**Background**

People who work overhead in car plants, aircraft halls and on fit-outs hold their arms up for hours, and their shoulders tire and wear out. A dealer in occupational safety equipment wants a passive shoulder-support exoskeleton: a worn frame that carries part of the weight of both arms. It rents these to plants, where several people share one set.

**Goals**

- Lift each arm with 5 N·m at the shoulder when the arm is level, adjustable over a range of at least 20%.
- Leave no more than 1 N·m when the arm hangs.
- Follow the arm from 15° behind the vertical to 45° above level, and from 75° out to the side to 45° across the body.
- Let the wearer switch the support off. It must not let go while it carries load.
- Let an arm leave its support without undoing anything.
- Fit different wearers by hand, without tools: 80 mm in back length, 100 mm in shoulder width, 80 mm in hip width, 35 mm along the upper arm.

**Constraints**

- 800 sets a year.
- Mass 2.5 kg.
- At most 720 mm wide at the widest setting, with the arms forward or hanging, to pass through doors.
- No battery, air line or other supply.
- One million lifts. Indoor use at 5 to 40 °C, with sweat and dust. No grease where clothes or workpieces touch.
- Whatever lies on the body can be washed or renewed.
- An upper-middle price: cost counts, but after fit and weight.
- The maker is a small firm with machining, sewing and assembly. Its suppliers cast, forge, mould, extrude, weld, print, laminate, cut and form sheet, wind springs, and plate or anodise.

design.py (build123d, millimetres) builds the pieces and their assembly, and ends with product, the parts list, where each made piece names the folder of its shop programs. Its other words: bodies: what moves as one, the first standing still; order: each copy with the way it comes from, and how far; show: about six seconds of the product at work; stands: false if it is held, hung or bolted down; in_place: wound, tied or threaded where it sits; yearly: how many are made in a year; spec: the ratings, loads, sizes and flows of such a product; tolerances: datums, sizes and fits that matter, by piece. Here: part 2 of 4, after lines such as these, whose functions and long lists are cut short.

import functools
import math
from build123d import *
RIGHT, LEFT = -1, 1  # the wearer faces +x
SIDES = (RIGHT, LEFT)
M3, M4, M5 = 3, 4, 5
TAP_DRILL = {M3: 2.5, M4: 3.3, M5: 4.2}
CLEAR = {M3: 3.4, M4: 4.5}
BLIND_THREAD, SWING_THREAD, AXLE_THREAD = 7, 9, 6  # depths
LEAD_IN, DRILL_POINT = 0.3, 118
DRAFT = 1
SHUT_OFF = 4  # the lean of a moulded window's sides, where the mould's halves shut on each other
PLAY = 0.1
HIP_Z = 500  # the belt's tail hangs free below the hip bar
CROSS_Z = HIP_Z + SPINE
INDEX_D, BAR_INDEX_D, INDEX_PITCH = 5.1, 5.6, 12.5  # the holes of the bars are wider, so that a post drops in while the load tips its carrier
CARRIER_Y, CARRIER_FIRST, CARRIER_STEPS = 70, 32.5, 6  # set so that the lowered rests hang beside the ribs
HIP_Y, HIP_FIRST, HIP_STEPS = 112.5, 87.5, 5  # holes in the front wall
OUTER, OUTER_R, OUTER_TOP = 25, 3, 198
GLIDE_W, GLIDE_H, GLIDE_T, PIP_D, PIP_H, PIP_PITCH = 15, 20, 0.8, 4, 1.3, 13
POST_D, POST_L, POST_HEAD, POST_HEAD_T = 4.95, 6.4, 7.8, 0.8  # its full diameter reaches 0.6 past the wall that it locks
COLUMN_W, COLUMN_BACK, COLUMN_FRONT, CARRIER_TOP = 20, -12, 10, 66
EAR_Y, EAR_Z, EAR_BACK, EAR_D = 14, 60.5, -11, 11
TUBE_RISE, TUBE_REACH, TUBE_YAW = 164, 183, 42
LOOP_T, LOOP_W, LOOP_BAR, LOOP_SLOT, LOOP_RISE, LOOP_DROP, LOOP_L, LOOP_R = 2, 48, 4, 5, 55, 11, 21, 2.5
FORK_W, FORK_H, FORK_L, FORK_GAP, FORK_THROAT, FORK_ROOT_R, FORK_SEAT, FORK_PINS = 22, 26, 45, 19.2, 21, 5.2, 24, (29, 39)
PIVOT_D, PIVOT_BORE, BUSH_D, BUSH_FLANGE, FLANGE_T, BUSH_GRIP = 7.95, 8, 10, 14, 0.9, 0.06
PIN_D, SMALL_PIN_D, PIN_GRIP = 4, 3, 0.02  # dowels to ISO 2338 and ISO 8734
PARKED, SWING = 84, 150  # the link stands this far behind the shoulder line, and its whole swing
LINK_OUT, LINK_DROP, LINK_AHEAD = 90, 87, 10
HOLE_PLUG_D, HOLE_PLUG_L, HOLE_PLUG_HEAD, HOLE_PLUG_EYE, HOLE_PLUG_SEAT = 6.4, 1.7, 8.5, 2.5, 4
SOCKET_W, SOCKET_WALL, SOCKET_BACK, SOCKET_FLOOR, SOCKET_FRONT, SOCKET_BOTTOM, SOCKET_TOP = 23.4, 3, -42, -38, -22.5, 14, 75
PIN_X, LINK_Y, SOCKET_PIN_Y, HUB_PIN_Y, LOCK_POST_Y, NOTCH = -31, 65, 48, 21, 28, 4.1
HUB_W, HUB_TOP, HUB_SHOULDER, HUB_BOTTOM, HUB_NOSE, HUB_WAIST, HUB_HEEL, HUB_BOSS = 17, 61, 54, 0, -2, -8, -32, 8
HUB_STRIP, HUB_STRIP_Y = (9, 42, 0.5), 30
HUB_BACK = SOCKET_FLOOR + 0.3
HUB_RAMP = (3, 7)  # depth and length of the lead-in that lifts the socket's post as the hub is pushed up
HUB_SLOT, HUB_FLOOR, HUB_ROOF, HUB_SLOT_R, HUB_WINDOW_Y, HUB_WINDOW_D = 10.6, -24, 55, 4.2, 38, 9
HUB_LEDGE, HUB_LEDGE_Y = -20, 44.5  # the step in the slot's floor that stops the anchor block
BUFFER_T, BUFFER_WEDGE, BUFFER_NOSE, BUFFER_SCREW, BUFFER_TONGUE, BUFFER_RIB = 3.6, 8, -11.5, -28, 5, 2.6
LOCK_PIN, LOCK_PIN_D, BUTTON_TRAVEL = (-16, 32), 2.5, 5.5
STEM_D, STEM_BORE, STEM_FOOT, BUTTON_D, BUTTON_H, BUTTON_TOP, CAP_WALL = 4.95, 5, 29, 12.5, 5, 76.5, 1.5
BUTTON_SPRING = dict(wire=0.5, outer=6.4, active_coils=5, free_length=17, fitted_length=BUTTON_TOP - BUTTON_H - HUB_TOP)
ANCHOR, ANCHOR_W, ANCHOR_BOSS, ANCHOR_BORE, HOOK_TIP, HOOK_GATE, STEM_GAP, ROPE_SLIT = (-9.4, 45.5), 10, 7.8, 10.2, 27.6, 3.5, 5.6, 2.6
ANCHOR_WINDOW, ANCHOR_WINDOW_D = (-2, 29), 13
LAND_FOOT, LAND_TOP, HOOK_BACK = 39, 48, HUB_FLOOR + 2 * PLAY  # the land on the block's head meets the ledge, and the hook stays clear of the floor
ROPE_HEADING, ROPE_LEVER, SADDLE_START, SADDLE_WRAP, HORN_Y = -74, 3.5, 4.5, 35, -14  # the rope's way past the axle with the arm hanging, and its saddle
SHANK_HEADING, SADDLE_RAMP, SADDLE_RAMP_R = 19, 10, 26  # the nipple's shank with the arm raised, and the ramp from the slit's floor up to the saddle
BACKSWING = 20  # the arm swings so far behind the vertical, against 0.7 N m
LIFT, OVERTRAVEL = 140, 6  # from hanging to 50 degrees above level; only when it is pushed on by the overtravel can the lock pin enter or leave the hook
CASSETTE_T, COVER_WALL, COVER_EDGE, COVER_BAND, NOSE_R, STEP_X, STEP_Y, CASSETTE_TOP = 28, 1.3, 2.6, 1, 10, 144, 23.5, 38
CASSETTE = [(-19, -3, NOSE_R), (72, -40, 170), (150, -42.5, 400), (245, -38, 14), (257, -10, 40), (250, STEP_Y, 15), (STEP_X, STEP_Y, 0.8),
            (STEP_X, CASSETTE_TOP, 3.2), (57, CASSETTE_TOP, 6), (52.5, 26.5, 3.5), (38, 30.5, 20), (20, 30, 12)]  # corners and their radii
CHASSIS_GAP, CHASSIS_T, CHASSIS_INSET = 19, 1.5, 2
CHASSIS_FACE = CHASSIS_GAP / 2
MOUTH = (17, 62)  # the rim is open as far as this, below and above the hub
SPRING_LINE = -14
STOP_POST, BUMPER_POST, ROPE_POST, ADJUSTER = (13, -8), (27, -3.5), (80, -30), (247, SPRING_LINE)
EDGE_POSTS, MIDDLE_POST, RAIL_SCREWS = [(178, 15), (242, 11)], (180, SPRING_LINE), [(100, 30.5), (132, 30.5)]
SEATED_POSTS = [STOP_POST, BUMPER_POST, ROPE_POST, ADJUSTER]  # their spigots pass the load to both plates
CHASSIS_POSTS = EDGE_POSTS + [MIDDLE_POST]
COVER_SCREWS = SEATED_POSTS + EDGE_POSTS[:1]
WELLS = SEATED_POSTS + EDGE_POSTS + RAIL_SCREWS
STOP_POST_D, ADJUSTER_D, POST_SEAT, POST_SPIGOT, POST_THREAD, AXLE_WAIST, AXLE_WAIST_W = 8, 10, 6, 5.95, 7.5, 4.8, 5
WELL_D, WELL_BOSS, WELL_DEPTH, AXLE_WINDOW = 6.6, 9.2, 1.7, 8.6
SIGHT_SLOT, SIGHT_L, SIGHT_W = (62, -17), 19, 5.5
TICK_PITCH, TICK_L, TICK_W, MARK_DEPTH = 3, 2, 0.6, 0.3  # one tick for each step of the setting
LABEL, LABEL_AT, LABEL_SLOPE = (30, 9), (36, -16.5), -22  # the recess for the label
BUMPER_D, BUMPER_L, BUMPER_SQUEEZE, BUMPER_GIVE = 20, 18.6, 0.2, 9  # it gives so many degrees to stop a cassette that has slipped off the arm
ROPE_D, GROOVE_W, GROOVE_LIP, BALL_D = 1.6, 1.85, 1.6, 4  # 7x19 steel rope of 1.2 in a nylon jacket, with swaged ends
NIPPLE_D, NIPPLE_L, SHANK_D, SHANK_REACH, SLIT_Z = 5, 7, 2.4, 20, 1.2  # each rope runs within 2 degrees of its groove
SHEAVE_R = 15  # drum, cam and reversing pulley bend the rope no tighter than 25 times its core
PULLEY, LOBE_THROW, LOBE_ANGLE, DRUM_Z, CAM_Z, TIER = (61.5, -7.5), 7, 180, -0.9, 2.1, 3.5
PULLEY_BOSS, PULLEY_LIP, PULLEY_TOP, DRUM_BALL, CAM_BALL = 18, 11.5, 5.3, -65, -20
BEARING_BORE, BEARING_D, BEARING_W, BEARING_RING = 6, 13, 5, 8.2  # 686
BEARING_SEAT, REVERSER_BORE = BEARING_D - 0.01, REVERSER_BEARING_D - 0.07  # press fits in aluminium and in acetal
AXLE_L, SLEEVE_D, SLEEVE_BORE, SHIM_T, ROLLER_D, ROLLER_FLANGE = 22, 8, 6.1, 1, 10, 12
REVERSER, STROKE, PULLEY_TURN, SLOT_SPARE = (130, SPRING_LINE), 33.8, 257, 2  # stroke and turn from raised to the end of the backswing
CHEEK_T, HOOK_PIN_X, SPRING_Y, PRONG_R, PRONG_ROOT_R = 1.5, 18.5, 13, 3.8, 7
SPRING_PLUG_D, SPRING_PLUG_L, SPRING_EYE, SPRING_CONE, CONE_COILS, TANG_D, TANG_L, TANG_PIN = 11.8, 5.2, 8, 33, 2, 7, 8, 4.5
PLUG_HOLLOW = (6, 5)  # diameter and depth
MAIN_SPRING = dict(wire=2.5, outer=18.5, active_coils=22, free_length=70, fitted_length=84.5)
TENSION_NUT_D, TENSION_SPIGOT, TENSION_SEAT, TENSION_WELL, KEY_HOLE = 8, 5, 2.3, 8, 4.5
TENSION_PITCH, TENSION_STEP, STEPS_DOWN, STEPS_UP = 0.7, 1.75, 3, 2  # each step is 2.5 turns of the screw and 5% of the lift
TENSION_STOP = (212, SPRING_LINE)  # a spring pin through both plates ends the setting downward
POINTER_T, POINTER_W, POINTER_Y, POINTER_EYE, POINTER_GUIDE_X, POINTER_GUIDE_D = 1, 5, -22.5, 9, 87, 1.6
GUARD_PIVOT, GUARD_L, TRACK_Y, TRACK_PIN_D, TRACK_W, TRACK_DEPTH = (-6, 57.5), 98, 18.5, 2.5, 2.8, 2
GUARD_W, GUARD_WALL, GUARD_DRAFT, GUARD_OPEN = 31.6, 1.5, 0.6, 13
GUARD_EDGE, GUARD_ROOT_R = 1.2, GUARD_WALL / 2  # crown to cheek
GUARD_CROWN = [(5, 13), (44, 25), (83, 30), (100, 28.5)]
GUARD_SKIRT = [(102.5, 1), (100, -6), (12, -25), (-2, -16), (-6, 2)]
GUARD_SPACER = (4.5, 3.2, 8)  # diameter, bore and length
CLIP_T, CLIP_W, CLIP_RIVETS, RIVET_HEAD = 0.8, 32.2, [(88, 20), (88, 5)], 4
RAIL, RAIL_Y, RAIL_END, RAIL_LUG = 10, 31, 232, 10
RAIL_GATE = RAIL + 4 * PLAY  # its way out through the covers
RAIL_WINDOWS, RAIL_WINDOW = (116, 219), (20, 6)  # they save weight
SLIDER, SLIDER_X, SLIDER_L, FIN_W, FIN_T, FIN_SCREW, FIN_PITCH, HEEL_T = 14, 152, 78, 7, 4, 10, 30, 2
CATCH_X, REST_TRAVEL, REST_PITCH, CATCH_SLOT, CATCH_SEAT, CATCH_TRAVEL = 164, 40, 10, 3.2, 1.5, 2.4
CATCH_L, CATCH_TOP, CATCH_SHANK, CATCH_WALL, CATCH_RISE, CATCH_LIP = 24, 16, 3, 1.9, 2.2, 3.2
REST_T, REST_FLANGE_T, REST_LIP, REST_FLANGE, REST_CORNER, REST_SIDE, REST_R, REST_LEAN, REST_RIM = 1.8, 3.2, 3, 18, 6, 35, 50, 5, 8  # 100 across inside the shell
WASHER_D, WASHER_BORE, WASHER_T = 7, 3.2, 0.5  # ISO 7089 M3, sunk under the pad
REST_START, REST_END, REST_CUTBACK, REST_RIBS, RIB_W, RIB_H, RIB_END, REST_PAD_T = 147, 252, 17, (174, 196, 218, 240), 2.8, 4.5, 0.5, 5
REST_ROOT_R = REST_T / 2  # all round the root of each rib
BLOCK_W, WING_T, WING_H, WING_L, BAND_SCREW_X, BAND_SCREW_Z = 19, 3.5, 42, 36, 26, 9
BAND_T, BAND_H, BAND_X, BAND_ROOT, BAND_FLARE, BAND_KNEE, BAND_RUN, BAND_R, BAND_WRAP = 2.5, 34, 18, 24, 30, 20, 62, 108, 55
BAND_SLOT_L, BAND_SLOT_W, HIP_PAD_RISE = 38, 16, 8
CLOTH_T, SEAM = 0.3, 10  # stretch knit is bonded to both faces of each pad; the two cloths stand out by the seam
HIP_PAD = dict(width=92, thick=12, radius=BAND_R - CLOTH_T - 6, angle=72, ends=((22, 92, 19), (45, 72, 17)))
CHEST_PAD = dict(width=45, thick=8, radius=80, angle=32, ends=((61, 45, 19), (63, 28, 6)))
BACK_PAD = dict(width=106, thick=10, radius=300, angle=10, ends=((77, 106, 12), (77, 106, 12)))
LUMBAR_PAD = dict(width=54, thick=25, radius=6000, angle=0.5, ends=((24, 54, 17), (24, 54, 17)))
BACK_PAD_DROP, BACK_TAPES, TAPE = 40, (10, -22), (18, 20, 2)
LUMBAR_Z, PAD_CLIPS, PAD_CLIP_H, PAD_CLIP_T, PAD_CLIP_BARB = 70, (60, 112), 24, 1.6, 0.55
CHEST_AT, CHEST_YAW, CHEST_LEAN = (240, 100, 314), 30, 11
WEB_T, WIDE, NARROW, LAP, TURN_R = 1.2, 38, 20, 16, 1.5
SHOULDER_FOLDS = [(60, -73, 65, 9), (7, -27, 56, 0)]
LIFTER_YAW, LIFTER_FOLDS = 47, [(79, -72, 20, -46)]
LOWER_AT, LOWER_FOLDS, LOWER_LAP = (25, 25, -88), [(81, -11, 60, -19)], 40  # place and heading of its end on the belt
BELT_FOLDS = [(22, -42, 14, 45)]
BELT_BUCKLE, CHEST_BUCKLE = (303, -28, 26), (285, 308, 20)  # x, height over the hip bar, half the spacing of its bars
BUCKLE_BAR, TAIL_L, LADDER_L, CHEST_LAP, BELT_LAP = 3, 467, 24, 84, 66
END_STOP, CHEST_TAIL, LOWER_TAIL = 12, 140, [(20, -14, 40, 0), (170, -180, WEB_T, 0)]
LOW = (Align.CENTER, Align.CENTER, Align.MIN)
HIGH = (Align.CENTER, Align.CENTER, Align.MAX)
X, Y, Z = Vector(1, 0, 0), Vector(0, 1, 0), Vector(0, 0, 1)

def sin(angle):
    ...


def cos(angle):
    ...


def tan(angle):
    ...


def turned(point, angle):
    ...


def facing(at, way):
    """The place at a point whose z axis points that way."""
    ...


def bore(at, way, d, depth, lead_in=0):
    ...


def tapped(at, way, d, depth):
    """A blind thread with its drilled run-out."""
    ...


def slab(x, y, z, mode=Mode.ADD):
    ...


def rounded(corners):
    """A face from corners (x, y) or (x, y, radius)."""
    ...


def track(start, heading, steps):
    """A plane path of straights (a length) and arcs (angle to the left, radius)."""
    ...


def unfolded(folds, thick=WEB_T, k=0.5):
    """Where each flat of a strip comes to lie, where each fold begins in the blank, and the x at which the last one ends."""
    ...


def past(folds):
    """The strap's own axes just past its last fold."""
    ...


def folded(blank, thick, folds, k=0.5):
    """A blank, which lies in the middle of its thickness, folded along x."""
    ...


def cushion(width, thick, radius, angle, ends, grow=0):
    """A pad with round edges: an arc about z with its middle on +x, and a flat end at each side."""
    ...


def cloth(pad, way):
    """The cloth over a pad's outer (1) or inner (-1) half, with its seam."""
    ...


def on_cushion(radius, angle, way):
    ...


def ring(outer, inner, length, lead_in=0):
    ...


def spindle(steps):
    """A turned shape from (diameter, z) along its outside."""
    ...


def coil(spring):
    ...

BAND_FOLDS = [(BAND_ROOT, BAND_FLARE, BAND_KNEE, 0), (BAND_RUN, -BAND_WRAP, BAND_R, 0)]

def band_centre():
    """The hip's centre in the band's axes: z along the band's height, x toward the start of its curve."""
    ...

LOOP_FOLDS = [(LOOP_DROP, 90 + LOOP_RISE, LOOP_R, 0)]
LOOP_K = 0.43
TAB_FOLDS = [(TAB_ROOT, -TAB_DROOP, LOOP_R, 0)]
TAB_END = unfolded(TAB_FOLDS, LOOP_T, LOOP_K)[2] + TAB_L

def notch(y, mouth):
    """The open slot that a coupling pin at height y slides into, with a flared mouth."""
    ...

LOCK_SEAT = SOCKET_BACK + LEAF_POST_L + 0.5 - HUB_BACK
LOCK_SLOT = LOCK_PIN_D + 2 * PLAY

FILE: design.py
def make_hub():
    with BuildPart() as hub:
        with BuildSketch():
            add(rounded([(HUB_HEEL, HUB_BOTTOM), (BUFFER_NOSE + 2, HUB_BOTTOM, 3.2), (-5, -HUB_BOSS, 7), (HUB_BOSS, -HUB_BOSS, 7.9), (HUB_BOSS, 4.5, 8), (HUB_WAIST, 15, 8),
                         (HUB_WAIST, 44, 8), (HUB_NOSE, 52, 4), (HUB_NOSE, HUB_TOP, 3.5), (SOCKET_FRONT, HUB_TOP, 1), (SOCKET_FRONT - 3.5, HUB_SHOULDER, 1.6),
                         (HUB_BACK + HUB_RAMP[0], HUB_SHOULDER), (HUB_BACK, HUB_SHOULDER - HUB_RAMP[1], 4), (HUB_BACK, SOCKET_BOTTOM, 4), (HUB_HEEL, SOCKET_BOTTOM - 6, 6)]))
            add(notch(SOCKET_PIN_Y, HUB_SHOULDER), mode=Mode.SUBTRACT)
            with Locations((LOCK_PIN[0], LOCK_PIN[1] - BUTTON_TRAVEL / 2)):
                SlotOverall(BUTTON_TRAVEL + LOCK_PIN_D, LOCK_SLOT, rotation=90, mode=Mode.SUBTRACT)
        extrude(amount=HUB_W / 2, both=True)
        for floor, end in ((HUB_LEDGE, HUB_ROOF), (HUB_FLOOR, HUB_LEDGE_Y)):
            with BuildSketch(Plane.YZ.offset(floor)):
                RectangleRounded(2 * end, HUB_SLOT, HUB_SLOT_R)
            extrude(amount=HUB_BOSS - floor, mode=Mode.SUBTRACT)
        for s in SIDES:
            bore(Z * s * HUB_W / 2, -Z * s, BUSH_D, HUB_W / 2, LEAD_IN)
            tapped((*GUARD_PIVOT, s * HUB_W / 2), -Z * s, M3, BLIND_THREAD)
        bore((PIN_X, HUB_PIN_Y, HUB_W / 2), -Z, PIN_D - PIN_GRIP, HUB_W)
        bore((PIN_X, HUB_WINDOW_Y, HUB_W / 2), -Z, HUB_WINDOW_D, HUB_W)
        bore((LOCK_PIN[0], HUB_TOP, 0), -Y, STEM_BORE, 10, LEAD_IN)
        bore((HUB_BACK, LOCK_POST_Y, 0), X, INDEX_D, LOCK_SEAT)
        tapped((BUFFER_SCREW, HUB_BOTTOM, 0), Y, M3, BLIND_THREAD)
    return hub.part


BUFFER_CORE, BUFFER_CORE_AT = (8, 4, 3.5), (-17.5, 3.4)  # size and place of the hollows beside the rib


def make_hub_buffer():
    """The stop post lands in its cradle at the end of the backswing; it bears on both walls of the hub, and its tongue on the floor between them."""
    x, y = turned(STOP_POST, -90 - BACKSWING)
    heel, r = HUB_HEEL - 1, STOP_POST_D / 2
    with BuildPart() as buffer:
        with BuildSketch():
            with Locations(((heel + BUFFER_NOSE) / 2, 0)):
                RectangleRounded(BUFFER_NOSE - heel, HUB_W, 1)
        extrude(amount=-BUFFER_WEDGE, taper=DRAFT)
        with BuildSketch(Plane.XZ):
            Polygon((BUFFER_SCREW, -BUFFER_T), (heel, -BUFFER_T), (heel, -BUFFER_WEDGE), (x - r - 1, -BUFFER_WEDGE), align=None)
            with Locations((x, y - HUB_BOTTOM)):
                Circle(r)
        extrude(amount=HUB_W, both=True, mode=Mode.SUBTRACT)
        with BuildSketch():
            with Locations((HUB_FLOOR, 0)):
                Rectangle(2, HUB_SLOT - 2 * PLAY, align=(Align.MIN, Align.CENTER))
                Rectangle(2 * BUFFER_TONGUE, BUFFER_RIB, align=(Align.MIN, Align.CENTER))
        extrude(amount=BUFFER_TONGUE, taper=DRAFT / 2)
        with BuildSketch():
            with Locations([(BUFFER_CORE_AT[0], s * BUFFER_CORE_AT[1]) for s in SIDES]):
                RectangleRounded(*BUFFER_CORE[:2], 0.8)
        extrude(amount=-BUFFER_CORE[2], taper=DRAFT, mode=Mode.SUBTRACT)
        bore((BUFFER_SCREW, 0, 0), -Z, CLEAR[M3], BUFFER_T)
        bore((BUFFER_SCREW, 0, WELL_DEPTH - BUFFER_T), -Z, WELL_D, BUFFER_WEDGE)
    return buffer.part


def hub_strip_flat():
    with BuildSketch() as blank:
        RectangleRounded(*HUB_STRIP[:2], 1.5)
    return blank.face(), HUB_STRIP[2], []


def make_hub_strip():
    """It covers the lock pin's slot."""
    return folded(*hub_strip_flat())


STEM_TOP = BUTTON_TOP - CAP_WALL


def make_button_stem():
    with BuildPart() as stem:
        add(ring(STEM_D, 0, STEM_TOP - STEM_FOOT, LEAD_IN))
        bore((0, STEM_D, LOCK_PIN[1] - STEM_FOOT), -Y, LOCK_PIN_D - PIN_GRIP, 2 * STEM_D)
    return stem.part


def make_button_cap():
    with BuildPart() as cap:
        Cone(BUTTON_D / 2, BUTTON_D / 2 - 0.3, BUTTON_H, align=LOW)
        fillet(cap.edges().sort_by(Axis.Z)[-1], 2)
        bore((0, 0, 0), Z, STEM_D - 0.08, BUTTON_H - CAP_WALL, LEAD_IN)
    return cap.part


def make_button_spring():
    return coil(BUTTON_SPRING)


STEM_ROOM = LOCK_PIN[0] + STEM_GAP / 2 + 0.3
NIPPLE_WAY_IN = 80  # the shank drops into the slit at this heading, which it never takes at work
NIPPLE_SLOT = Pos(ANCHOR) * Rot(0, 0, NIPPLE_WAY_IN) * Pos(NIPPLE_D / 2 + 1, 0)


def slit_floor():
    """It clears the nipple's shank when the arm hangs. At the axle it rises to the rope and curves away as a saddle, which the rope lies on in the backswing."""
    ramp = SADDLE_RAMP_R + GROOVE_R
    start = turned((-HUB_TOP, ROPE_LEVER - ROPE_D / 2 - ramp * (1 - cos(SADDLE_RAMP))), ROPE_HEADING)
    return track(start, ROPE_HEADING, [HUB_TOP + SADDLE_START - ramp * sin(SADDLE_RAMP), (SADDLE_RAMP, SADDLE_RAMP_R), (-SADDLE_RAMP - SADDLE_WRAP, GROOVE_R)])


def make_anchor_block():
    """Drawn pushed home, with its head on the hub's ledge: the hook's underside has wedged the lock pin down, and the pin has sprung up into the gate.
    As the block falls back, the pin runs in behind the barb, whose face is an arc about J2: while the springs or the cassette's weight bear on the hook,
    the button can't move."""
    bumper = Vector(turned(BUMPER_POST, LIFT + OVERTRAVEL - 90))
    toe = math.degrees(math.atan2(bumper.Y, bumper.X) + math.asin((BUMPER_D / 2 - BUMPER_SQUEEZE) / bumper.length))
    (x, y), r, floor = LOCK_PIN, ANCHOR_BOSS, slit_floor()
    back, front, roof = x - HOOK_GATE / 2, x + HOOK_GATE / 2, y + LOCK_SLOT / 2 + PLAY
    with BuildPart() as block:
        with BuildSketch():
            add(rounded([(-r, 0), (-r, -4.2, 7), (r, HORN_Y, 5), (r, 3, 5), (*turned((14, 0), toe), 10), (*turned((36, 0), toe), 10), (ANCHOR[0] + 4.5, ANCHOR[1] + 5.5, 5), (ANCHOR[0], ANCHOR[1] + 5.5, 5),
                         (HUB_LEDGE, LAND_TOP, 1), (HUB_LEDGE, LAND_FOOT, 4.2), (HOOK_BACK, 33, 10), (HOOK_BACK, HOOK_TIP, 1),
                         (back, HOOK_TIP), (back, roof, 1.3), (front, roof, 1.3), (front, 22, 10)]))
            with Locations(ANCHOR_WINDOW):
                Circle(ANCHOR_WINDOW_D / 2, mode=Mode.SUBTRACT)
            SlotArc(Edge.make_three_point_arc(*(turned(LOCK_PIN, share * OVERTRAVEL) for share in (0, 0.5, 1))), LOCK_SLOT, mode=Mode.SUBTRACT)
        extrude(amount=ANCHOR_W / 2, both=True)
        slab((HUB_FLOOR, STEM_ROOM), (0, HUB_ROOF), (-STEM_GAP / 2, STEM_GAP / 2), Mode.SUBTRACT)
        with BuildSketch(Plane.XY.offset(SLIT_Z)):
            with BuildLine():
                add(floor)
                Polyline(floor @ 1, (4 * r, (floor @ 1).Y), (4 * r, HUB_ROOF), floor @ 0)
            make_face()
        extrude(amount=ROPE_SLIT / 2, both=True, mode=Mode.SUBTRACT)
        with BuildSketch(Plane.XY.offset(SLIT_Z)):
            with Locations(NIPPLE_SLOT):
                SlotCenterToCenter(NIPPLE_D, ROPE_SLIT)
        extrude(amount=ANCHOR_W, mode=Mode.SUBTRACT)
        bore((*ANCHOR, SLIT_Z - NIPPLE_L / 2), Z, NIPPLE_D + PLAY, ANCHOR_W)
        for s in SIDES:
            bore(Z * s * ANCHOR_W / 2, -Z * s, ANCHOR_BORE, ANCHOR_W / 2, LEAD_IN)
    return block.part


def make_rope_nipple():
    """The shank is swaged on the rope. It is the lever by which the rope turns the barrel in the anchor block, so that the rope isn't kinked."""
    with BuildPart() as nipple:
        add(Pos(0, 0, -NIPPLE_L / 2) * ring(NIPPLE_D, 0, NIPPLE_L, LEAD_IN))
        add(facing((0, 0, 0), X) * ring(SHANK_D, 0, SHANK_REACH, LEAD_IN))
    return nipple.part


POST_END = CHASSIS_FACE + CHASSIS_T - PLAY


def post_steps(d):
    """From the tip of a spigot to the post's shoulder."""
    return [(POST_SPIGOT - 2 * LEAD_IN, POST_END), (POST_SPIGOT, POST_END - LEAD_IN), (POST_SPIGOT, CHASSIS_FACE), (d - LEAD_IN, CHASSIS_FACE), (d, CHASSIS_FACE - LEAD_IN)]


def seated_post(d, thread=M3, depth=POST_THREAD):
    """It stands between the chassis plates, with a tapped spigot in each."""
    with BuildPart() as post:
        add(spindle([(size, -z) for size, z in post_steps(d)] + post_steps(d)[::-1]))
        for s in SIDES:
            tapped(Z * s * POST_END, -Z * s, thread, depth)
    return post.part


def make_lift_axle():
    """The anchor's rope dips into its waist when the arm hangs."""
    with BuildPart() as axle:
        add(seated_post(PIVOT_D, M4, AXLE_THREAD))
        add(Pos(0, 0, -AXLE_WAIST_W / 2) * ring(BUSH_D, AXLE_WAIST, AXLE_WAIST_W), mode=Mode.SUBTRACT)
    return axle.part


# ---------------------------------------------------------------- Cassette
def track_x(lift):
    """Where the guard's pins stand in their tracks."""
    x, y = turned(GUARD_PIVOT, 90 - lift)
    return x + math.sqrt(GUARD_L ** 2 - (TRACK_Y - y) ** 2)


def cassette_outline(inset):
    with BuildSketch() as outline:
        add(rounded(CASSETTE))
        if inset:
            offset(amount=-inset)
    return outline.face()


SPRING_X = REVERSER[0] + HOOK_PIN_X
SPRING_END = SPRING_X + MAIN_SPRING["fitted_length"]
TENSION_NUT = (SPRING_END, SPRING_LINE)
SETTING = (-STEPS_DOWN * TENSION_STEP, STEPS_UP * TENSION_STEP)
NUT_SLOT = (SPRING_X + MAIN_SPRING["free_length"], SPRING_END + SETTING[1])  # from slack springs to the highest setting
CHASSIS_FITS = [((0, 0), POST_SEAT), (PULLEY, BEARING_BORE + 0.03), (TENSION_STOP, SMALL_PIN_D)]
CHASSIS_WINDOWS = [[(9, 3), (36, 4), (38, 20), (24, 20)], [(44, 2), (91, -2), (91, 27), (44, 15)], [(31, -13), (55, -23.5), (53, -8), (38, -4)],
                   [(70, -8), (84, -8), (84, -23), (62, -24)], [(100, -3.5), (141, -3.5), (146, -10), (173, -10), (171, 16), (135, 14), (126, 24), (100, 24)],
                   [(186, -10), (238, -6.5), (234, 16), (186, 16)], [(88, -32.5), (146, -35.5), (174, -34.5), (174, -18), (146, -18), (141, -24.5), (88, -24.5)],
                   [(186, -34), (238, -31.5), (240, -21.5), (186, -18)]]


def make_chassis_plate():
    with BuildPart() as plate:
        with BuildSketch():
            add(cassette_outline(CHASSIS_INSET))
            for window in CHASSIS_WINDOWS:
                add(rounded([(*corner, 3) for corner in window]), mode=Mode.SUBTRACT)
            with Locations(CHASSIS_POSTS + RAIL_SCREWS):
                Circle(CLEAR[M3] / 2, mode=Mode.SUBTRACT)
            with Locations(SEATED_POSTS):
                Circle(POST_SPIGOT / 2 + PLAY, mode=Mode.SUBTRACT)
            for at, d in CHASSIS_FITS:
                with Locations(at):
                    Circle(d / 2, mode=Mode.SUBTRACT)
            with Locations((REVERSER[0] - STROKE / 2, SPRING_LINE)):
                SlotCenterToCenter(STROKE + 2 * SLOT_SPARE, ROLLER_D + 0.25, mode=Mode.SUBTRACT)
            with Locations((sum(NUT_SLOT) / 2, SPRING_LINE)):
                SlotCenterToCenter(NUT_SLOT[1] - NUT_SLOT[0], TENSION_SPIGOT + 0.25, mode=Mode.SUBTRACT)
        extrude(amount=CHASSIS_T)
    return plate.part


def cover_body(inset):
    with BuildPart() as body:
        extrude(cassette_outline(inset), CASSETTE_T / 2 - inset, dir=Z, taper=DRAFT)
        fillet(body.edges().group_by(Axis.Z)[-1], COVER_EDGE - inset)
        slab((0, STEP_X + 1), (STEP_Y - inset, CASSETTE_TOP), (CASSETTE_T / 2 - COVER_BAND - inset, CASSETTE_T), Mode.SUBTRACT)
    return body.part


def rim_windows():
    """The openings in a cover's rim, for the hub and for the rail. They widen toward the seam."""
    nose, high = -2 * NOSE_R, CASSETTE_TOP + NOSE_R
    with BuildPart() as windows:
        with BuildSketch(Plane.XY.offset(CHASSIS_FACE)):
            Polygon((nose, -CASSETTE_TOP), (MOUTH[0], -CASSETTE_TOP), (MOUTH[0], 0), (MOUTH[1], 0), (MOUTH[1], high), (nose, high), align=None)
        extrude(amount=-CHASSIS_FACE, taper=-SHUT_OFF)
        with BuildSketch(Plane.XY.offset(RAIL_GATE / 2)):
            with Locations((STEP_X, RAIL_Y)):
                Rectangle(RAIL_GATE, RAIL_GATE)
        extrude(amount=-RAIL_GATE / 2, taper=-SHUT_OFF)
    return windows.part


TRACK = (track_x(-BACKSWING) - 5, track_x(LIFT + OVERTRAVEL + BUMPER_GIVE))  # unscrewed from the hub, the guard slides to the first end and lifts out
TICK_X, TICK_Y = SIGHT_SLOT[0] - SIGHT_W / 2, SIGHT_SLOT[1] - (STEPS_DOWN - STEPS_UP) * TICK_PITCH / 2  # the tick of the setting as drawn


@functools.cache
def make_cover_a():
    top, seat = CASSETTE_T / 2, CHASSIS_FACE + CHASSIS_T
    under = top - COVER_BAND - PLAY
    with BuildPart() as cover:
        add(cover_body(0))
        add(cover_body(COVER_WALL), mode=Mode.SUBTRACT)
        slab((TRACK[0] - TRACK_W, TRACK[0] + TRACK_W), (TRACK_Y, 29.3), (seat, top - TRACK_DEPTH))
        slab((TRACK[0] - TRACK_W, TRACK[0] + TRACK_W), (TRACK_Y, STEP_Y), (seat, under))
        for at in WELLS:
            with Locations((*at, seat)):
                Cylinder(WELL_BOSS / 2, under - seat, align=LOW)
            bore((*at, top), -Z, WELL_D, WELL_DEPTH)
            bore((*at, top), -Z, CLEAR[M3] if at in COVER_SCREWS else WELL_D, top - seat)
        with Locations((POINTER_GUIDE_X, POINTER_Y, seat + PLAY)):
            with GridLocations(0, POINTER_W + POINTER_GUIDE_D + 3 * PLAY, 1, 2):
                Cylinder(POINTER_GUIDE_D / 2, under - seat, align=LOW)
        add(rim_windows(), mode=Mode.SUBTRACT)
        slab((TRACK[0] - TRACK_W / 2, TRACK[0] + TRACK_W / 2), (TRACK_Y, CASSETTE_TOP), (top - TRACK_DEPTH - PLAY, top), Mode.SUBTRACT)
        bore(ADJUSTER, X, KEY_HOLE, 2 * ADJUSTER_D)  # for the tension screw's 2.5 mm key
        with BuildSketch(Plane.XY.offset(top)):
            Circle(AXLE_WINDOW / 2)
            with Locations(SIGHT_SLOT):
                RectangleRounded(SIGHT_W, SIGHT_L, 1)
            with Locations((sum(TRACK) / 2, TRACK_Y)):
                SlotCenterToCenter(TRACK[1] - TRACK[0], TRACK_W)
        extrude(amount=seat - top, mode=Mode.SUBTRACT)
        with BuildSketch(Plane.XY.offset(top)):
            for step in range(-STEPS_DOWN, STEPS_UP + 1):
                with Locations((TICK_X, TICK_Y - step * TICK_PITCH)):
                    Rectangle(2 * TICK_L * (2 if step == STEPS_UP else 1), TICK_W)  # the long tick marks the rated lift
            with Locations(LABEL_AT):
                RectangleRounded(*LABEL, 2, rotation=LABEL_SLOPE)
        extrude(amount=-MARK_DEPTH, mode=Mode.SUBTRACT)
    return cover.part


def mirrored(part, plane):
    with BuildPart() as other:
        add(part.mirror(plane))
    return other.part


def make_cover_b():
    return mirrored(make_cover_a(), Plane.XY)


def make_stop_post():
    return seated_post(STOP_POST_D)


def make_bumper():
    return ring(BUMPER_D, STOP_POST_D, BUMPER_L)


def make_rope_post():
    """It is threaded on the spring's rope before the last ball is swaged, and is changed with that rope."""
    with BuildPart() as post:
        add(seated_post(STOP_POST_D))
        bore((0, 0, 0), X, GROOVE_W, STOP_POST_D)
        bore((0, 0, 0), -X, BALL_D + PLAY, STOP_POST_D)
    return post.part


def cam_outline(grow):
    """The rope's line round base circle and lobe, grown by so much."""
    with BuildSketch() as cam:
        with Locations((LOBE_THROW / 2, 0)):
            SlotCenterToCenter(LOBE_THROW, 2 * (SHEAVE_R + grow))
    return cam.face()


GROOVE_R = SHEAVE_R - ROPE_D / 2
BALL_POCKETS = [Pos(x, 0, z) * Rot(0, 0, angle) * Pos(GROOVE_R, 0) for x, z, angle in ((0, DRUM_Z, DRUM_BALL), (LOBE_THROW, CAM_Z, CAM_BALL))]


def make_double_pulley():
    """The round drum winds the spring's rope; the cam pays out the anchor's. Each rope's ball drops into a pocket, and the rope through a slot in the flange."""
    with BuildPart() as pulley:
        for grow, height, mode in ((GROOVE_LIP, TIER, Mode.ADD), (GROOVE_LIP + 1, GROOVE_W, Mode.SUBTRACT), (-ROPE_D / 2, GROOVE_W, Mode.ADD)):
            with Locations(Z * DRUM_Z):
                Cylinder(SHEAVE_R + grow, height, mode=mode)
            extrude(Pos(0, 0, CAM_Z) * cam_outline(grow), height / 2, both=True, mode=mode)
        with Locations(Z * PULLEY_TOP):
            Cylinder(PULLEY_BOSS / 2, PULLEY_TOP + BEARING_W + 1, align=HIGH)
        bore(Z * PULLEY_TOP, -Z, BEARING_SEAT, PULLEY_TOP + BEARING_W, LEAD_IN)
        Hole(PULLEY_LIP / 2)
        for pocket, s in zip(BALL_POCKETS, SIDES):
            with Locations(pocket):
                Hole((BALL_D + PLAY) / 2)
                slab((0, BALL_D), (-GROOVE_W / 2, GROOVE_W / 2), (0, s * TIER), Mode.SUBTRACT)
    return pulley.part


REVERSER_D = 2 * (SHEAVE_R + GROOVE_LIP)
REVERSER_W = BEARING_W + 2 * SHIM_T - 0.6  # the cheeks keep it on its bearing
SHORT_SLEEVE_L = CHASSIS_FACE - BEARING_W - PLAY / 2
ROLLER = [(ROLLER_FLANGE, 0), (ROLLER_FLANGE, SHORT_SLEEVE_L - PLAY), (ROLLER_D, SHORT_SLEEVE_L - PLAY),
          (ROLLER_D, AXLE_L / 2 - BEARING_W), (ROLLER_D - 2 * LEAD_IN, AXLE_L / 2 - BEARING_W + LEAD_IN)]


def make_reversing_pulley():
    with BuildPart() as wheel:
        Cylinder(REVERSER_D / 2, REVERSER_W)
        chamfer(wheel.edges().filter_by(GeomType.CIRCLE), LEAD_IN)
        Cylinder(REVERSER_D / 2, GROOVE_W, mode=Mode.SUBTRACT)
        Cylinder(GROOVE_R, GROOVE_W)
        Hole(REVERSER_BORE / 2)
    return wheel.part


def make_short_sleeve():
    return ring(SLEEVE_D, SLEEVE_BORE, SHORT_SLEEVE_L)


def make_guide_roller():
    """It turns on the end of the reversing pulley's axle and runs in the chassis plate's slot."""
    with BuildPart() as roller:
        add(spindle(ROLLER))
        Hole(SLEEVE_BORE / 2)
    return roller.part


def spring_cheek(half, hole, pins):
    """One side of a spring frame, with a pin for each spring's plug."""
    with BuildPart() as cheek:
        with BuildSketch():
            add(rounded([(a, -b, c) for a, b, c in half] + half[::-1]))
            Circle(hole / 2, mode=Mode.SUBTRACT)
            with Locations([(pins, s * SPRING_Y) for s in SIDES]):
                Circle((SMALL_PIN_D - PIN_GRIP) / 2, mode=Mode.SUBTRACT)
        extrude(amount=CHEEK_T)
    return cheek.part


def make_pulley_cheek():
    edge = SPRING_Y + PRONG_R
    return spring_cheek([(HOOK_PIN_X + PRONG_R, edge, PRONG_R), (HOOK_PIN_X - 2, edge, 6), (-6.5, 4, 6)][::-1], BEARING_BORE - PIN_GRIP, HOOK_PIN_X)


def make_rear_cheek():
    """Its nose reaches forward between the springs, and meets the stop pin at the lowest setting."""
    edge, nose = SPRING_Y + PRONG_R, TENSION_STOP[0] + SMALL_PIN_D / 2 - SETTING[0] - SPRING_END
    return spring_cheek([(5, 4, 20), (PRONG_R - 0.5, edge, 3.4), (-PRONG_R, edge, 3.4), (-PRONG_R, 3, PRONG_ROOT_R), (nose, 2.5, 1)], TENSION_SPIGOT + 2 * PLAY, 0)


def make_main_spring():
    """z runs from one plug's pin to the other's. Each cone springs like one full coil."""
    wire, active = MAIN_SPRING["wire"], MAIN_SPRING["active_coils"]
    radius, tip, start = (MAIN_SPRING["outer"] - wire) / 2, (SPRING_EYE + wire) / 2, TANG_PIN + wire / 2
    cone = (radius - tip) / tan(SPRING_CONE)
    body = MAIN_SPRING["fitted_length"] - 2 * (start + cone)
    points, steps = [Vector(tip, 0, start)], 12
    for coils, r0, r1, rise in ((CONE_COILS, tip, radius, cone), (active - 2, radius, radius, body), (CONE_COILS, radius, tip, cone)):
        z, shares = points[-1].Z, [(n + 1) / (coils * steps) for n in range(coils * steps)]
        points += [Vector(*turned((r0 + (r1 - r0) * share, 0), 360 * coils * share), z + rise * share) for share in shares]
    with BuildPart() as spring:
        with BuildLine():
            path = Spline(points)
        with BuildSketch(Plane(path @ 0, z_dir=path % 0)):
            Circle(wire / 2)
        sweep(is_frenet=True)
    return spring.part


PLUG_NECK = MAIN_SPRING["wire"] / 2 * (1 + tan(SPRING_CONE / 2))
SPRING_PLUG = [(TANG_D - 1.6, -TANG_L), (TANG_D, 0.8 - TANG_L), (TANG_D, (TANG_D - SPRING_EYE) / 2), (SPRING_EYE, 0), (SPRING_EYE, PLUG_NECK),
               (SPRING_PLUG_D, PLUG_NECK + (SPRING_PLUG_D - SPRING_EYE) / 2 / tan(SPRING_CONE)), (SPRING_PLUG_D, SPRING_PLUG_L)]

def make_spring_plug():
    """The spring's swivel plug: its head, which is hollowed to save weight, lies in the coned end coils."""
    with BuildPart() as plug:
        add(spindle(SPRING_PLUG))
        d, depth = PLUG_HOLLOW
        bore(Z * SPRING_PLUG_L, -Z, d, depth)
        with Locations(facing(Z * (SPRING_PLUG_L - depth), -Z)):
            Cone(d / 2, 0, d / 2 / tan(DRILL_POINT / 2), align=LOW, mode=Mode.SUBTRACT)
        bore((0, TANG_D, -TANG_PIN), -Y, SMALL_PIN_D - PIN_GRIP, 2 * TANG_D)
    return plug.part


NUT_END = CASSETTE_T / 2 - COVER_WALL - 2 * PLAY
NUT_STEPS = [(TENSION_SPIGOT - 2 * LEAD_IN, NUT_END), (TENSION_SPIGOT, NUT_END - LEAD_IN), (TENSION_SPIGOT, TANG_D / 2), (TENSION_NUT_D, TANG_D / 2)]


def make_tension_nut():
    """The rear cheeks rock on its spigots, whose ends slide in slots of the chassis plates."""
    with BuildPart() as nut:
        add(spindle([(d, -z) for d, z in NUT_STEPS] + NUT_STEPS[::-1]))
        bore(X * TENSION_NUT_D, -X, M4, 2 * TENSION_NUT_D)
    return nut.part


def make_pointer():
    """It lies between the outer chassis plate and the cover, and the tension nut draws it along. Its slanted end crosses the edge of the sight slot at the tick of the setting."""
    low, high, top, r = POINTER_Y - POINTER_W / 2, POINTER_Y + POINTER_W / 2, SIGHT_SLOT[1] + SIGHT_L / 2, POINTER_EYE / 2
    tip, heel = ((TICK_X + (y - TICK_Y) * TENSION_STEP / TICK_PITCH, y) for y in (low, top))
    with BuildPart() as pointer:
        with BuildSketch():
            add(rounded([(*tip, 0.3), (SPRING_END + r, low, 4), (SPRING_END + r, SPRING_LINE + r, 4), (SPRING_END - r, SPRING_LINE + r, 4), (SPRING_END - r, high, 2),
                         (heel[0] + 2 * SIGHT_W, high, 2), (heel[0] + SIGHT_W, top, 1), (*heel, 1)]))
            with Locations(TENSION_NUT):
                Circle(TENSION_SPIGOT / 2 + PLAY, mode=Mode.SUBTRACT)
        extrude(amount=POINTER_T)
    return pointer.part


def make_adjuster_post():
    """The tension screw's head bears in it."""
    with BuildPart() as post:
        add(seated_post(ADJUSTER_D))
        bore(X * TENSION_SEAT, -X, CLEAR[M4], ADJUSTER_D)
        bore(X * TENSION_SEAT, X, TENSION_WELL, ADJUSTER_D)
    return post.part


def guard_body(inset):
    """The hood's outside, or with an inset the room under it."""
    top, depth = GUARD_CROWN[2][1], 60
    crown = [(x, y - inset) for x, y in GUARD_CROWN]
    with BuildPart() as body:
        with BuildSketch():
            with BuildLine():
                front = Line(crown[2], Vector(crown[3]) + (Vector(crown[3]) - Vector(crown[2])) * bool(inset))
                TangentArc(crown[2], crown[0], tangent=-(front % 0))
                Polyline(front @ 1, *([((front @ 1).X, -30), (-12, -30), (-12, crown[0][1])] if inset else GUARD_SKIRT), crown[0])
            make_face()
        extrude(amount=GUARD_W, both=True)
        if not inset:
            fillet([e for e in body.edges().filter_by(Axis.Z) if e.center().Y < GUARD_CROWN[0][1] - 1], 5)
        with BuildSketch(Plane.YZ):
            half = GUARD_W / 2 - inset
            Polygon((top + 2, -half), (top + 2, half), (top - depth, half + depth * tan(GUARD_DRAFT)), (top - depth, -half - depth * tan(GUARD_DRAFT)), align=None)
        extrude(amount=2 * GUARD_L, both=True, mode=Mode.INTERSECT)
        fillet([e for e in body.edges() if abs(e.center().Z) > 10 and e.center().Y > 20], GUARD_ROOT_R if inset else GUARD_EDGE)
    return body.part


GUARD_HOLES = [((0, 0), GUARD_SPACER[0] + PLAY)] + [(at, TRACK_PIN_D) for at in [(GUARD_L, 0), *CLIP_RIVETS]]


def guard_hood():
    inside = GUARD_W / 2 - GUARD_WALL
    with BuildPart() as hood:
        add(guard_body(0))
        add(guard_body(GUARD_WALL), mode=Mode.SUBTRACT)
        slab((-GUARD_OPEN, GUARD_OPEN), (0, GUARD_CROWN[2][1]), (-inside, inside), Mode.SUBTRACT)
    return hood.part


def make_guard():
    with BuildPart() as guard:
        add(guard_hood())
        for at, d in GUARD_HOLES:
            bore((*at, GUARD_W), -Z, d, 2 * GUARD_W)
    return guard.part


CLIP_WAY = (Vector(GUARD_CROWN[3]) - Vector(GUARD_CROWN[2])).normalized()
CLIP_PLANE = Plane((*GUARD_CROWN[3], (CLIP_W + CLIP_T) / 2), x_dir=Z.cross(CLIP_WAY), z_dir=Z)  # one cheek of the clip; x runs up to the crown


def guard_clip_flat(hole=TRACK_PIN_D):
    r, k, band = CLIP_T, 0.38, (Vector(GUARD_CROWN[3]) - Vector(GUARD_CROWN[2])).length
    folds = [(-r, -90, r, 0), (CLIP_W - 2 * r, -90, r, 0)]
    span = unfolded(folds, CLIP_T, k)[2] - r
    cheek = [(-3, band, 2), (-37, band - 2, 3), (-31, -5.5, 6), (-12, -3.5, 20), (-3, 0, 2)]
    holes = [CLIP_PLANE.to_local_coords(Vector(at)) for at, _ in GUARD_HOLES[1:]]
    with BuildSketch() as blank:
        add(rounded(cheek + [(span - a, b, c) for a, b, c in cheek[::-1]]))
        if hole:
            with Locations([(x, p.Y) for p in holes for x in (p.X, span - p.X)]):
                Circle(hole / 2, mode=Mode.SUBTRACT)
    return blank.face(), CLIP_T, folds, k


def make_guard_clip():
    return folded(*guard_clip_flat())


def headed_pin(length):
    d = TRACK_PIN_D + 0.03
    return [(RIVET_HEAD, -0.6), (RIVET_HEAD, 0), (d, 0), (d, length - 0.2), (d - 0.4, length)]


TRACK_PIN = headed_pin(CLIP_W / 2 + CLIP_T - CASSETTE_T / 2 + TRACK_DEPTH)
CLIP_PIN = headed_pin(CLIP_T + GUARD_WALL)


def make_track_pin():
    return spindle(TRACK_PIN)


def make_clip_pin():
    return spindle(CLIP_PIN)


# ---------------------------------------------------------------- Arm rest
REST_TOP = RAIL_Y + SLIDER / 2 + REST_FLANGE_T
REST_TURN = 90 - REST_LEAN
REST_SCREWS = [(SLIDER_X + SLIDER_L / 2 + n * FIN_PITCH, REST_TOP, -FIN_SCREW) for n in (-1, 0, 1)]
CATCH_STATIONS = [CATCH_X + x for x in range(0, REST_TRAVEL + 1, REST_PITCH)]


def make_rail():
    y = (RAIL_Y - RAIL / 2, RAIL_Y + RAIL / 2)
    with BuildPart() as rail:
        slab((RAIL_SCREWS[0][0], RAIL_END), y, (-RAIL / 2, RAIL / 2))
        for at in RAIL_SCREWS:
            slab((at[0] - RAIL_LUG / 2, at[0] + RAIL_LUG / 2), y, (-CHASSIS_GAP / 2, CHASSIS_GAP / 2))
            for s in SIDES:
                bore((*at, s * CHASSIS_GAP / 2), -Z * s, TAP_DRILL[M3], CHASSIS_GAP)
                bore((*at, s * CHASSIS_GAP / 2), -Z * s, M3, BLIND_THREAD)
        with BuildSketch():
            with Locations((CATCH_X + REST_TRAVEL / 2, RAIL_Y)):
                SlotOverall(REST_TRAVEL + CATCH_SHANK + PLAY, CATCH_SLOT)
            with Locations([(x, RAIL_Y) for x in RAIL_WINDOWS]):
                SlotOverall(*RAIL_WINDOW)
        extrude(amount=RAIL, both=True, mode=Mode.SUBTRACT)
        for x in CATCH_STATIONS:  # on both faces, for either hand
            for s in SIDES:
                bore((x, RAIL_Y, s * RAIL / 2), -Z * s, INDEX_D, CATCH_SEAT)
    return rail.part


def slider_section():
    """x is the cassette's y, and y points to the arm. The rest is screwed to the upper fin, and its ribs lean on the heel below."""
    h = SLIDER / 2
    heel = [(x, REST_FLANGE - REST_LIP + (REST_TOP - REST_CORNER - RAIL_Y - x) * tan(REST_LEAN) + (REST_CORNER - REST_T - RIB_H) / cos(REST_LEAN), 0.3) for x in (HEEL_T - h, -h)]
    with BuildSketch() as section:
        add(rounded([(-h, -h, 1), (h, -h, 1), (h, h + FIN_W, 1), (h - FIN_T, h + FIN_W, 1), (h - FIN_T, h, 0.4), (HEEL_T - h, h, 1), *heel]))
        Rectangle(RAIL + 0.3, RAIL + 0.3, mode=Mode.SUBTRACT)
    return section.face()


SLIDER_CATCH = SLIDER_X + SLIDER_L / 2 - CATCH_X


def make_slider():
    """Drilled alike at both ends, it serves either hand."""
    with BuildPart() as slider:
        extrude(slider_section(), SLIDER_L / 2, both=True)
        for s in SIDES:
            bore((0, -SLIDER / 2, s * SLIDER_CATCH), Y, INDEX_D, SLIDER + 1)
            bore((0, -SLIDER / 2, s * SLIDER_CATCH), Y, HOLE_PLUG_D, SLIDER / 2)
        for n in (-1, 0, 1):
            bore((SLIDER / 2, FIN_SCREW, n * FIN_PITCH), -X, M3, FIN_T)
    return slider.part


CATCH_END = CATCH_TOP - CAP_WALL
CATCH_PIN = [(POST_D, -SLIDER / 2), (POST_D, CATCH_SEAT - RAIL / 2 - 0.2), (POST_D - 0.4, CATCH_SEAT - RAIL / 2), (CATCH_SHANK, CATCH_SEAT - RAIL / 2),
             (CATCH_SHANK, CATCH_END - LEAD_IN), (CATCH_SHANK - 2 * LEAD_IN, CATCH_END)]


def make_catch_pin():
    """Its head sits in one of the rail's seats until the cap is pressed."""
    return spindle(CATCH_PIN)


def make_catch_cap():
    """Its upper wall reaches on over the slider."""
    rim = Plane((0, CATCH_RISE / 2, SLIDER / 2 + CATCH_TRAVEL))
    width = SLIDER + CATCH_RISE
    with BuildPart() as cap:
        with BuildSketch(rim):
            RectangleRounded(CATCH_L, width, 1.6)
        extrude(amount=CATCH_TOP - rim.origin.Z, taper=2 * DRAFT)
        fillet(cap.edges().group_by(Axis.Z)[-1], 1.2)
        with BuildSketch(rim):
            RectangleRounded(CATCH_L - 2 * CATCH_WALL, width - 2 * CATCH_WALL, 0.5)
        extrude(amount=CATCH_END - rim.origin.Z, taper=2 * DRAFT, mode=Mode.SUBTRACT)
        with BuildSketch(rim):
            with Locations((0, (width - CATCH_WALL) / 2)):
                Rectangle(CATCH_L - 4, CATCH_WALL)
        extrude(amount=-CATCH_LIP, taper=DRAFT)
        with Locations(Z * CATCH_END):
            Cone(2.8, 2.9, 4.5, align=HIGH)
        bore(Z * (CATCH_END - 4.5), Z, CATCH_SHANK - 0.08, 4.5, LEAD_IN)
    return cap.part


def rest_plane(x):
    """Across the right rest: x toward the body, y up."""
    return Plane((x, REST_TOP, REST_LIP), x_dir=-Z, z_dir=X)


def rest_line(below, beyond=0):
    """The trough's section, so far under its padded face."""
    return track((-beyond, -below), 0, [REST_FLANGE + beyond, (-REST_TURN, REST_CORNER - below), REST_SIDE, (2 * REST_TURN, REST_R + below), REST_RIM + beyond])


@functools.cache
def make_right_rest_shell():
    face, back = rest_line(0), rest_line(REST_T)
    depth = back.bounding_box().size.Y + REST_T + RIB_H + 1
    with BuildPart() as shell:
        with BuildSketch(rest_plane(REST_START)) as section:
            with BuildLine():
                add([face, back])
                Line(face @ 0, back @ 0)
                Line(face @ 1, back @ 1)
            make_face()
            with Locations((0, -REST_FLANGE_T)):
                Rectangle(REST_FLANGE + REST_CORNER - REST_T, REST_FLANGE_T - REST_T, align=(Align.MIN, Align.MIN))
            fillet(section.vertices().sort_by_distance((REST_FLANGE + REST_CORNER / 2, -REST_FLANGE_T))[0], REST_FLANGE_T / 2)
        extrude(amount=REST_END - REST_START, dir=X)
        with BuildSketch():
            Polygon((REST_START + REST_CUTBACK, REST_TOP - depth), (REST_END - depth * tan(DRAFT), REST_TOP - depth), (REST_END, REST_TOP + 1), (REST_START, REST_TOP + 1), align=None)
        extrude(amount=4 * REST_R, both=True, mode=Mode.INTERSECT)
        wall, *trough = back.order_edges()[2:]
        for x in REST_RIBS:  # they run straight up into the flange
            path = rest_plane(x).location * Wire([Edge.make_line(wall @ 0 - wall % 0 * (REST_CORNER - REST_FLANGE_T + 0.3), wall @ 1), *trough])
            with BuildSketch(Plane(path @ 0, x_dir=X, z_dir=path % 0)):
                Polygon((-RIB_W / 2, -0.3), (RIB_W / 2, -0.3), (RIB_W / 4, RIB_H), (-RIB_W / 4, RIB_H), align=None)
            sweep(path=path)
            fillet(shell.edges(Select.NEW), REST_ROOT_R)
        with Locations(rest_plane(REST_START).location * Plane(back @ 1, x_dir=back % 1, z_dir=Z).location * Pos(0, -RIB_END)):  # and fade out toward the wearer's side
            Box(2 * REST_R, 2 * RIB_H, REST_END - REST_START, align=(Align.CENTER, Align.MAX, Align.MIN), mode=Mode.SUBTRACT)
        slab((REST_START, SLIDER_X + 1), (RAIL_Y, REST_TOP), (COVER_BAND - CASSETTE_T / 2, -CLIP_W / 2 - 2 * CLIP_T), Mode.SUBTRACT)  # room for the guard at the upper stop
        for at in REST_SCREWS:
            bore(at, -Y, CLEAR[M3], REST_FLANGE_T)
            bore(at, -Y, WASHER_D + 0.5, WASHER_T)
    return shell.part


def make_left_rest_shell():
    return mirrored(make_right_rest_shell(), Plane.XY)


def rest_pad_flat(side):
    """x runs from the flange's lip round the trough, y along the arm."""
    folds = [(REST_FLANGE, -REST_TURN, REST_CORNER, 0), (REST_SIDE, 2 * REST_TURN, REST_R - REST_PAD_T, 0)]
    _, lines, end = unfolded(folds, REST_PAD_T)
    trough, length, end = lines[1].position.X, REST_END - REST_START, end + REST_RIM + 4
    corners = [(0, 0, 3), (trough - REST_SIDE + 3, 0, 5), (trough - 3, REST_CUTBACK / 2, 5), (end, REST_CUTBACK / 2, 6), (end, length, 6), (0, length, 6)]
    return rounded([(x, side * y, r) for x, y, r in corners]), REST_PAD_T, folds


def make_right_rest_pad():
    return folded(*rest_pad_flat(RIGHT))


def make_left_rest_pad():
    return folded(*rest_pad_flat(LEFT))


# ---------------------------------------------------------------- Pads: foam between a facing and a liner, which lies on the wearer
def make_hip_pad():
    return cushion(**HIP_PAD)


def make_hip_facing():
    return cloth(HIP_PAD, 1)


def make_hip_liner():
    return cloth(HIP_PAD, -1)


def make_chest_pad():
    return cushion(**CHEST_PAD)


def make_chest_facing():
    return cloth(CHEST_PAD, 1)


def make_chest_liner():
    return cloth(CHEST_PAD, -1)


def make_back_pad():
    return cushion(**BACK_PAD)


def make_back_facing():
    return cloth(BACK_PAD, 1)


def make_back_liner():
    return cloth(BACK_PAD, -1)


def make_lumbar_pad():
    return cushion(**LUMBAR_PAD)


def make_lumbar_facing():
    return cloth(LUMBAR_PAD, 1)


def make_lumbar_liner():
    return cloth(LUMBAR_PAD, -1)


def make_pad_clip():
    a, b = OUTER / 2, OUTER / 2 + PAD_CLIP_T
    half = [(a, a, OUTER_R), (-PIP_D, a, 0.5), (-PIP_D, b, 1), (b, b, OUTER_R + PAD_CLIP_T)]
    with BuildPart() as clip:
        extrude(rounded(half + [(c[0], -c[1], *c[2:]) for c in half[::-1]]), PAD_CLIP_H / 2, taper=0.5)
        mirror(about=Plane.XY)
        with Locations([facing(Y * s * (a + PLAY), -Y * s) for s in SIDES]):  # pips that snap into the spine's holes
            Cone(PIP_D / 2, PIP_D / 2 - PAD_CLIP_BARB / 2, PAD_CLIP_BARB + PLAY, align=LOW)
    return clip.part


# ---------------------------------------------------------------- Where the parts of each side lie
def carrier_at(side):
    return Pos(0, side * CARRIER_Y, CROSS_Z)


def fork_at(side):
    return carrier_at(side) * Rot(0, 0, side * TUBE_YAW) * Pos(TUBE_REACH, 0, TUBE_RISE)


def hub_at(side):
    return Pos(fork_at(side).position) * Rot(0, 0, side * PARKED) * Pos(LINK_AHEAD, side * LINK_OUT, -LINK_DROP) * Rot(90, 0, 0)


def anchor_at(side):
    return hub_at(side) * Rot(0, 0, -LIFT - OVERTRAVEL)


def cassette_at(side):
    return hub_at(side) * Rot(0, 0, -90)


def guard_at(side):
    pivot = Vector(turned(GUARD_PIVOT, 90))
    return cassette_at(side) * Plane(pivot, x_dir=Vector(track_x(0), TRACK_Y) - pivot, z_dir=Z).location


def catch_at(side):
    return cassette_at(side) * Plane((CATCH_X, RAIL_Y, 0), x_dir=-X * side, z_dir=-Z * side).location


def block_at(side):
    return Pos(0, side * HIP_Y, HIP_Z) * Rot(90 - 90 * side, 0, 0)


def band_at(side):
    return block_at(side) * Plane((BAND_X, (BLOCK_W - BAND_T) / 2, 0), x_dir=X, z_dir=Y).location


def on_band(side):
    """The band's outer face, just past its knee."""
    return band_at(side) * unfolded(BAND_FOLDS, BAND_T)[0][1] * Pos(unfolded(BAND_FOLDS[:1], BAND_T)[2], 0, BAND_T / 2)


def hip_pad_at(side):
    return Pos(Z * HIP_PAD_RISE) * band_at(side) * band_centre() * Rot(0, 0, HIP_PAD["angle"] / 2)


def on_hip(side, angle, lift=WEB_T / 2):
    """So far over the hip pad's facing, heading forward."""
    return band_at(side) * band_centre() * on_cushion(BAND_R + lift, angle, 1)


def taped_at(pad, x, z):
    """A pad that hangs by hook-and-loop tape on the frame's face at x."""
    return Pos(x + 2 * TAPE[2] + CLOTH_T + pad["thick"] / 2 + pad["radius"], 0, z) * Rot(0, 0, 180)


def chest_at(side):
    x, y, z = CHEST_AT
    return Pos(x, side * y, HIP_Z + z) * Rot(0, 0, side * CHEST_YAW) * Rot(0, -CHEST_LEAN, 0) * Rot(90, 0, 0) * Pos(-CHEST_PAD["radius"], 0)


def on_chest(side, end, lift):
    """Webbing heading down the chest pad: on its upper (1), middle (0) or lower (-1) part, so far from its middle layer."""
    return chest_at(side) * on_cushion(CHEST_PAD["radius"] + lift, end * CHEST_PAD["angle"] / 2, -1)


def loop_at(side):
    return carrier_at(side) * Plane((COLUMN_FRONT + LOOP_T / 2, 0, EAR_Z), x_dir=-Z, z_dir=X).location


def tab_at(side):
    return Pos(fork_at(side).position - Z * (FORK_H + LOOP_T) / 2) * Rot(0, 0, -side * LIFTER_YAW)


def buckle_at(buckle, side):
    return Plane((buckle[0] - (WEB_T + BUCKLE_BAR) / 2, 0, HIP_Z + buckle[1]), x_dir=Y * side, z_dir=X).location


# ---------------------------------------------------------------- Webbing
ON_PAD = (CHEST_PAD["thick"] + WEB_T) / 2 + CLOTH_T


def eye(lap, way=-1):
    """The end that goes round a bar and is bar-tacked to itself."""
    return [(lap, way * (180 + 2 * math.degrees(math.atan(TURN_R / (lap + PLAY)))), TURN_R, 0)]


def handed(folds, side):
    return [(run, angle, radius, -side * slant) for run, angle, radius, slant in folds]


def laid(start, lead, folds, onto, radius, width, lap, spare=0, tail=()):
    """A strap that has its lead behind start, takes its folds, lands flat on the face onto, and turns back with any tail and spare: its place, blank and folds."""
    here, onto = Plane(start * past(folds)), Plane(onto)
    up = Vector(*(onto.z_dir.dot(way) for way in (here.x_dir, here.y_dir, here.z_dir)))
    angle, slant = -math.copysign(math.degrees(math.acos(up.Z)), up.X), math.degrees(math.atan(up.Y / up.X))
    run = (onto.origin - here.origin).dot(onto.z_dir) / up.X - (radius + WEB_T / 2) * tan(abs(angle) / 2) / cos(slant)
    folds = lead + folds + [(run, angle, radius, slant)] + [(lap, 180, TURN_R, 0), *tail] * bool(spare)
    end = unfolded(folds)[2] + (spare or lap)
    return start * past(lead).inverse(), rounded([(0, -width / 2), (end, -width / 2), (end, width / 2), (0, width / 2)]), WEB_T, folds


def shoulder_strap(side):
    places, _, x = unfolded(LOOP_FOLDS, LOOP_T, LOOP_K)
    start = loop_at(side) * places[-1] * Pos(x + LOOP_L - LOOP_BAR, 0, (LOOP_T + WEB_T) / 2)
    return laid(start, eye(LAP), handed(SHOULDER_FOLDS, side), on_chest(side, 1, ON_PAD), 40, WIDE, 50)


def lifter_strap(side):
    start = tab_at(side) * unfolded(TAB_FOLDS, LOOP_T, LOOP_K)[0][-1] * Pos(TAB_END - LOOP_BAR, 0, (LOOP_T + WEB_T) / 2)
    return laid(start, eye(LAP), handed(LIFTER_FOLDS, side), on_chest(side, 1, ON_PAD + WEB_T), 15, NARROW, LADDER_L, spare=30)


def lower_strap(side):
    """From the belt up through the ladder lock on the chest pad; its free end hangs down, and is turned back so that it can't pull through."""
    start = on_hip(side, HIP_PAD["angle"], 2.5 * WEB_T) * Pos(LOWER_AT[0], side * LOWER_AT[1]) * Rot(0, 0, side * LOWER_AT[2])
    return laid(start, [], handed(LOWER_FOLDS, side), on_chest(side, -1, ON_PAD), 60, NARROW, LOWER_LAP, spare=END_STOP, tail=LOWER_TAIL)


def round_bar(buckle, side):
    return buckle_at(buckle, side) * Pos(buckle[2], 0, -TURN_R - WEB_T / 2)


def hanging(length, width):
    """A free end that comes out of its buckle and hangs down."""
    return [(length, -180, TURN_R, 45), (width / 2 + 2, 180, TURN_R, 0)]


def chest_strap(side):
    """The right half runs through its buckle with length to spare, and its end is turned back."""
    lead = eye(END_STOP, 1) + hanging(CHEST_TAIL, NARROW) if side == RIGHT else eye(LAP, 1)
    return laid(round_bar(CHEST_BUCKLE, side), lead, [], on_chest(side, 0, ON_PAD), 15, NARROW, CHEST_LAP)


def belt(side):
    """Each half is box-stitched on its hip strap. The right half's free end hangs down from the buckle."""
    lead = hanging(TAIL_L, WIDE) if side == RIGHT else eye(LAP, 1)
    return laid(round_bar(BELT_BUCKLE, side), lead, handed(BELT_FOLDS, side), on_hip(side, HIP_PAD["angle"], 1.5 * WEB_T), 14, WIDE, BELT_LAP)
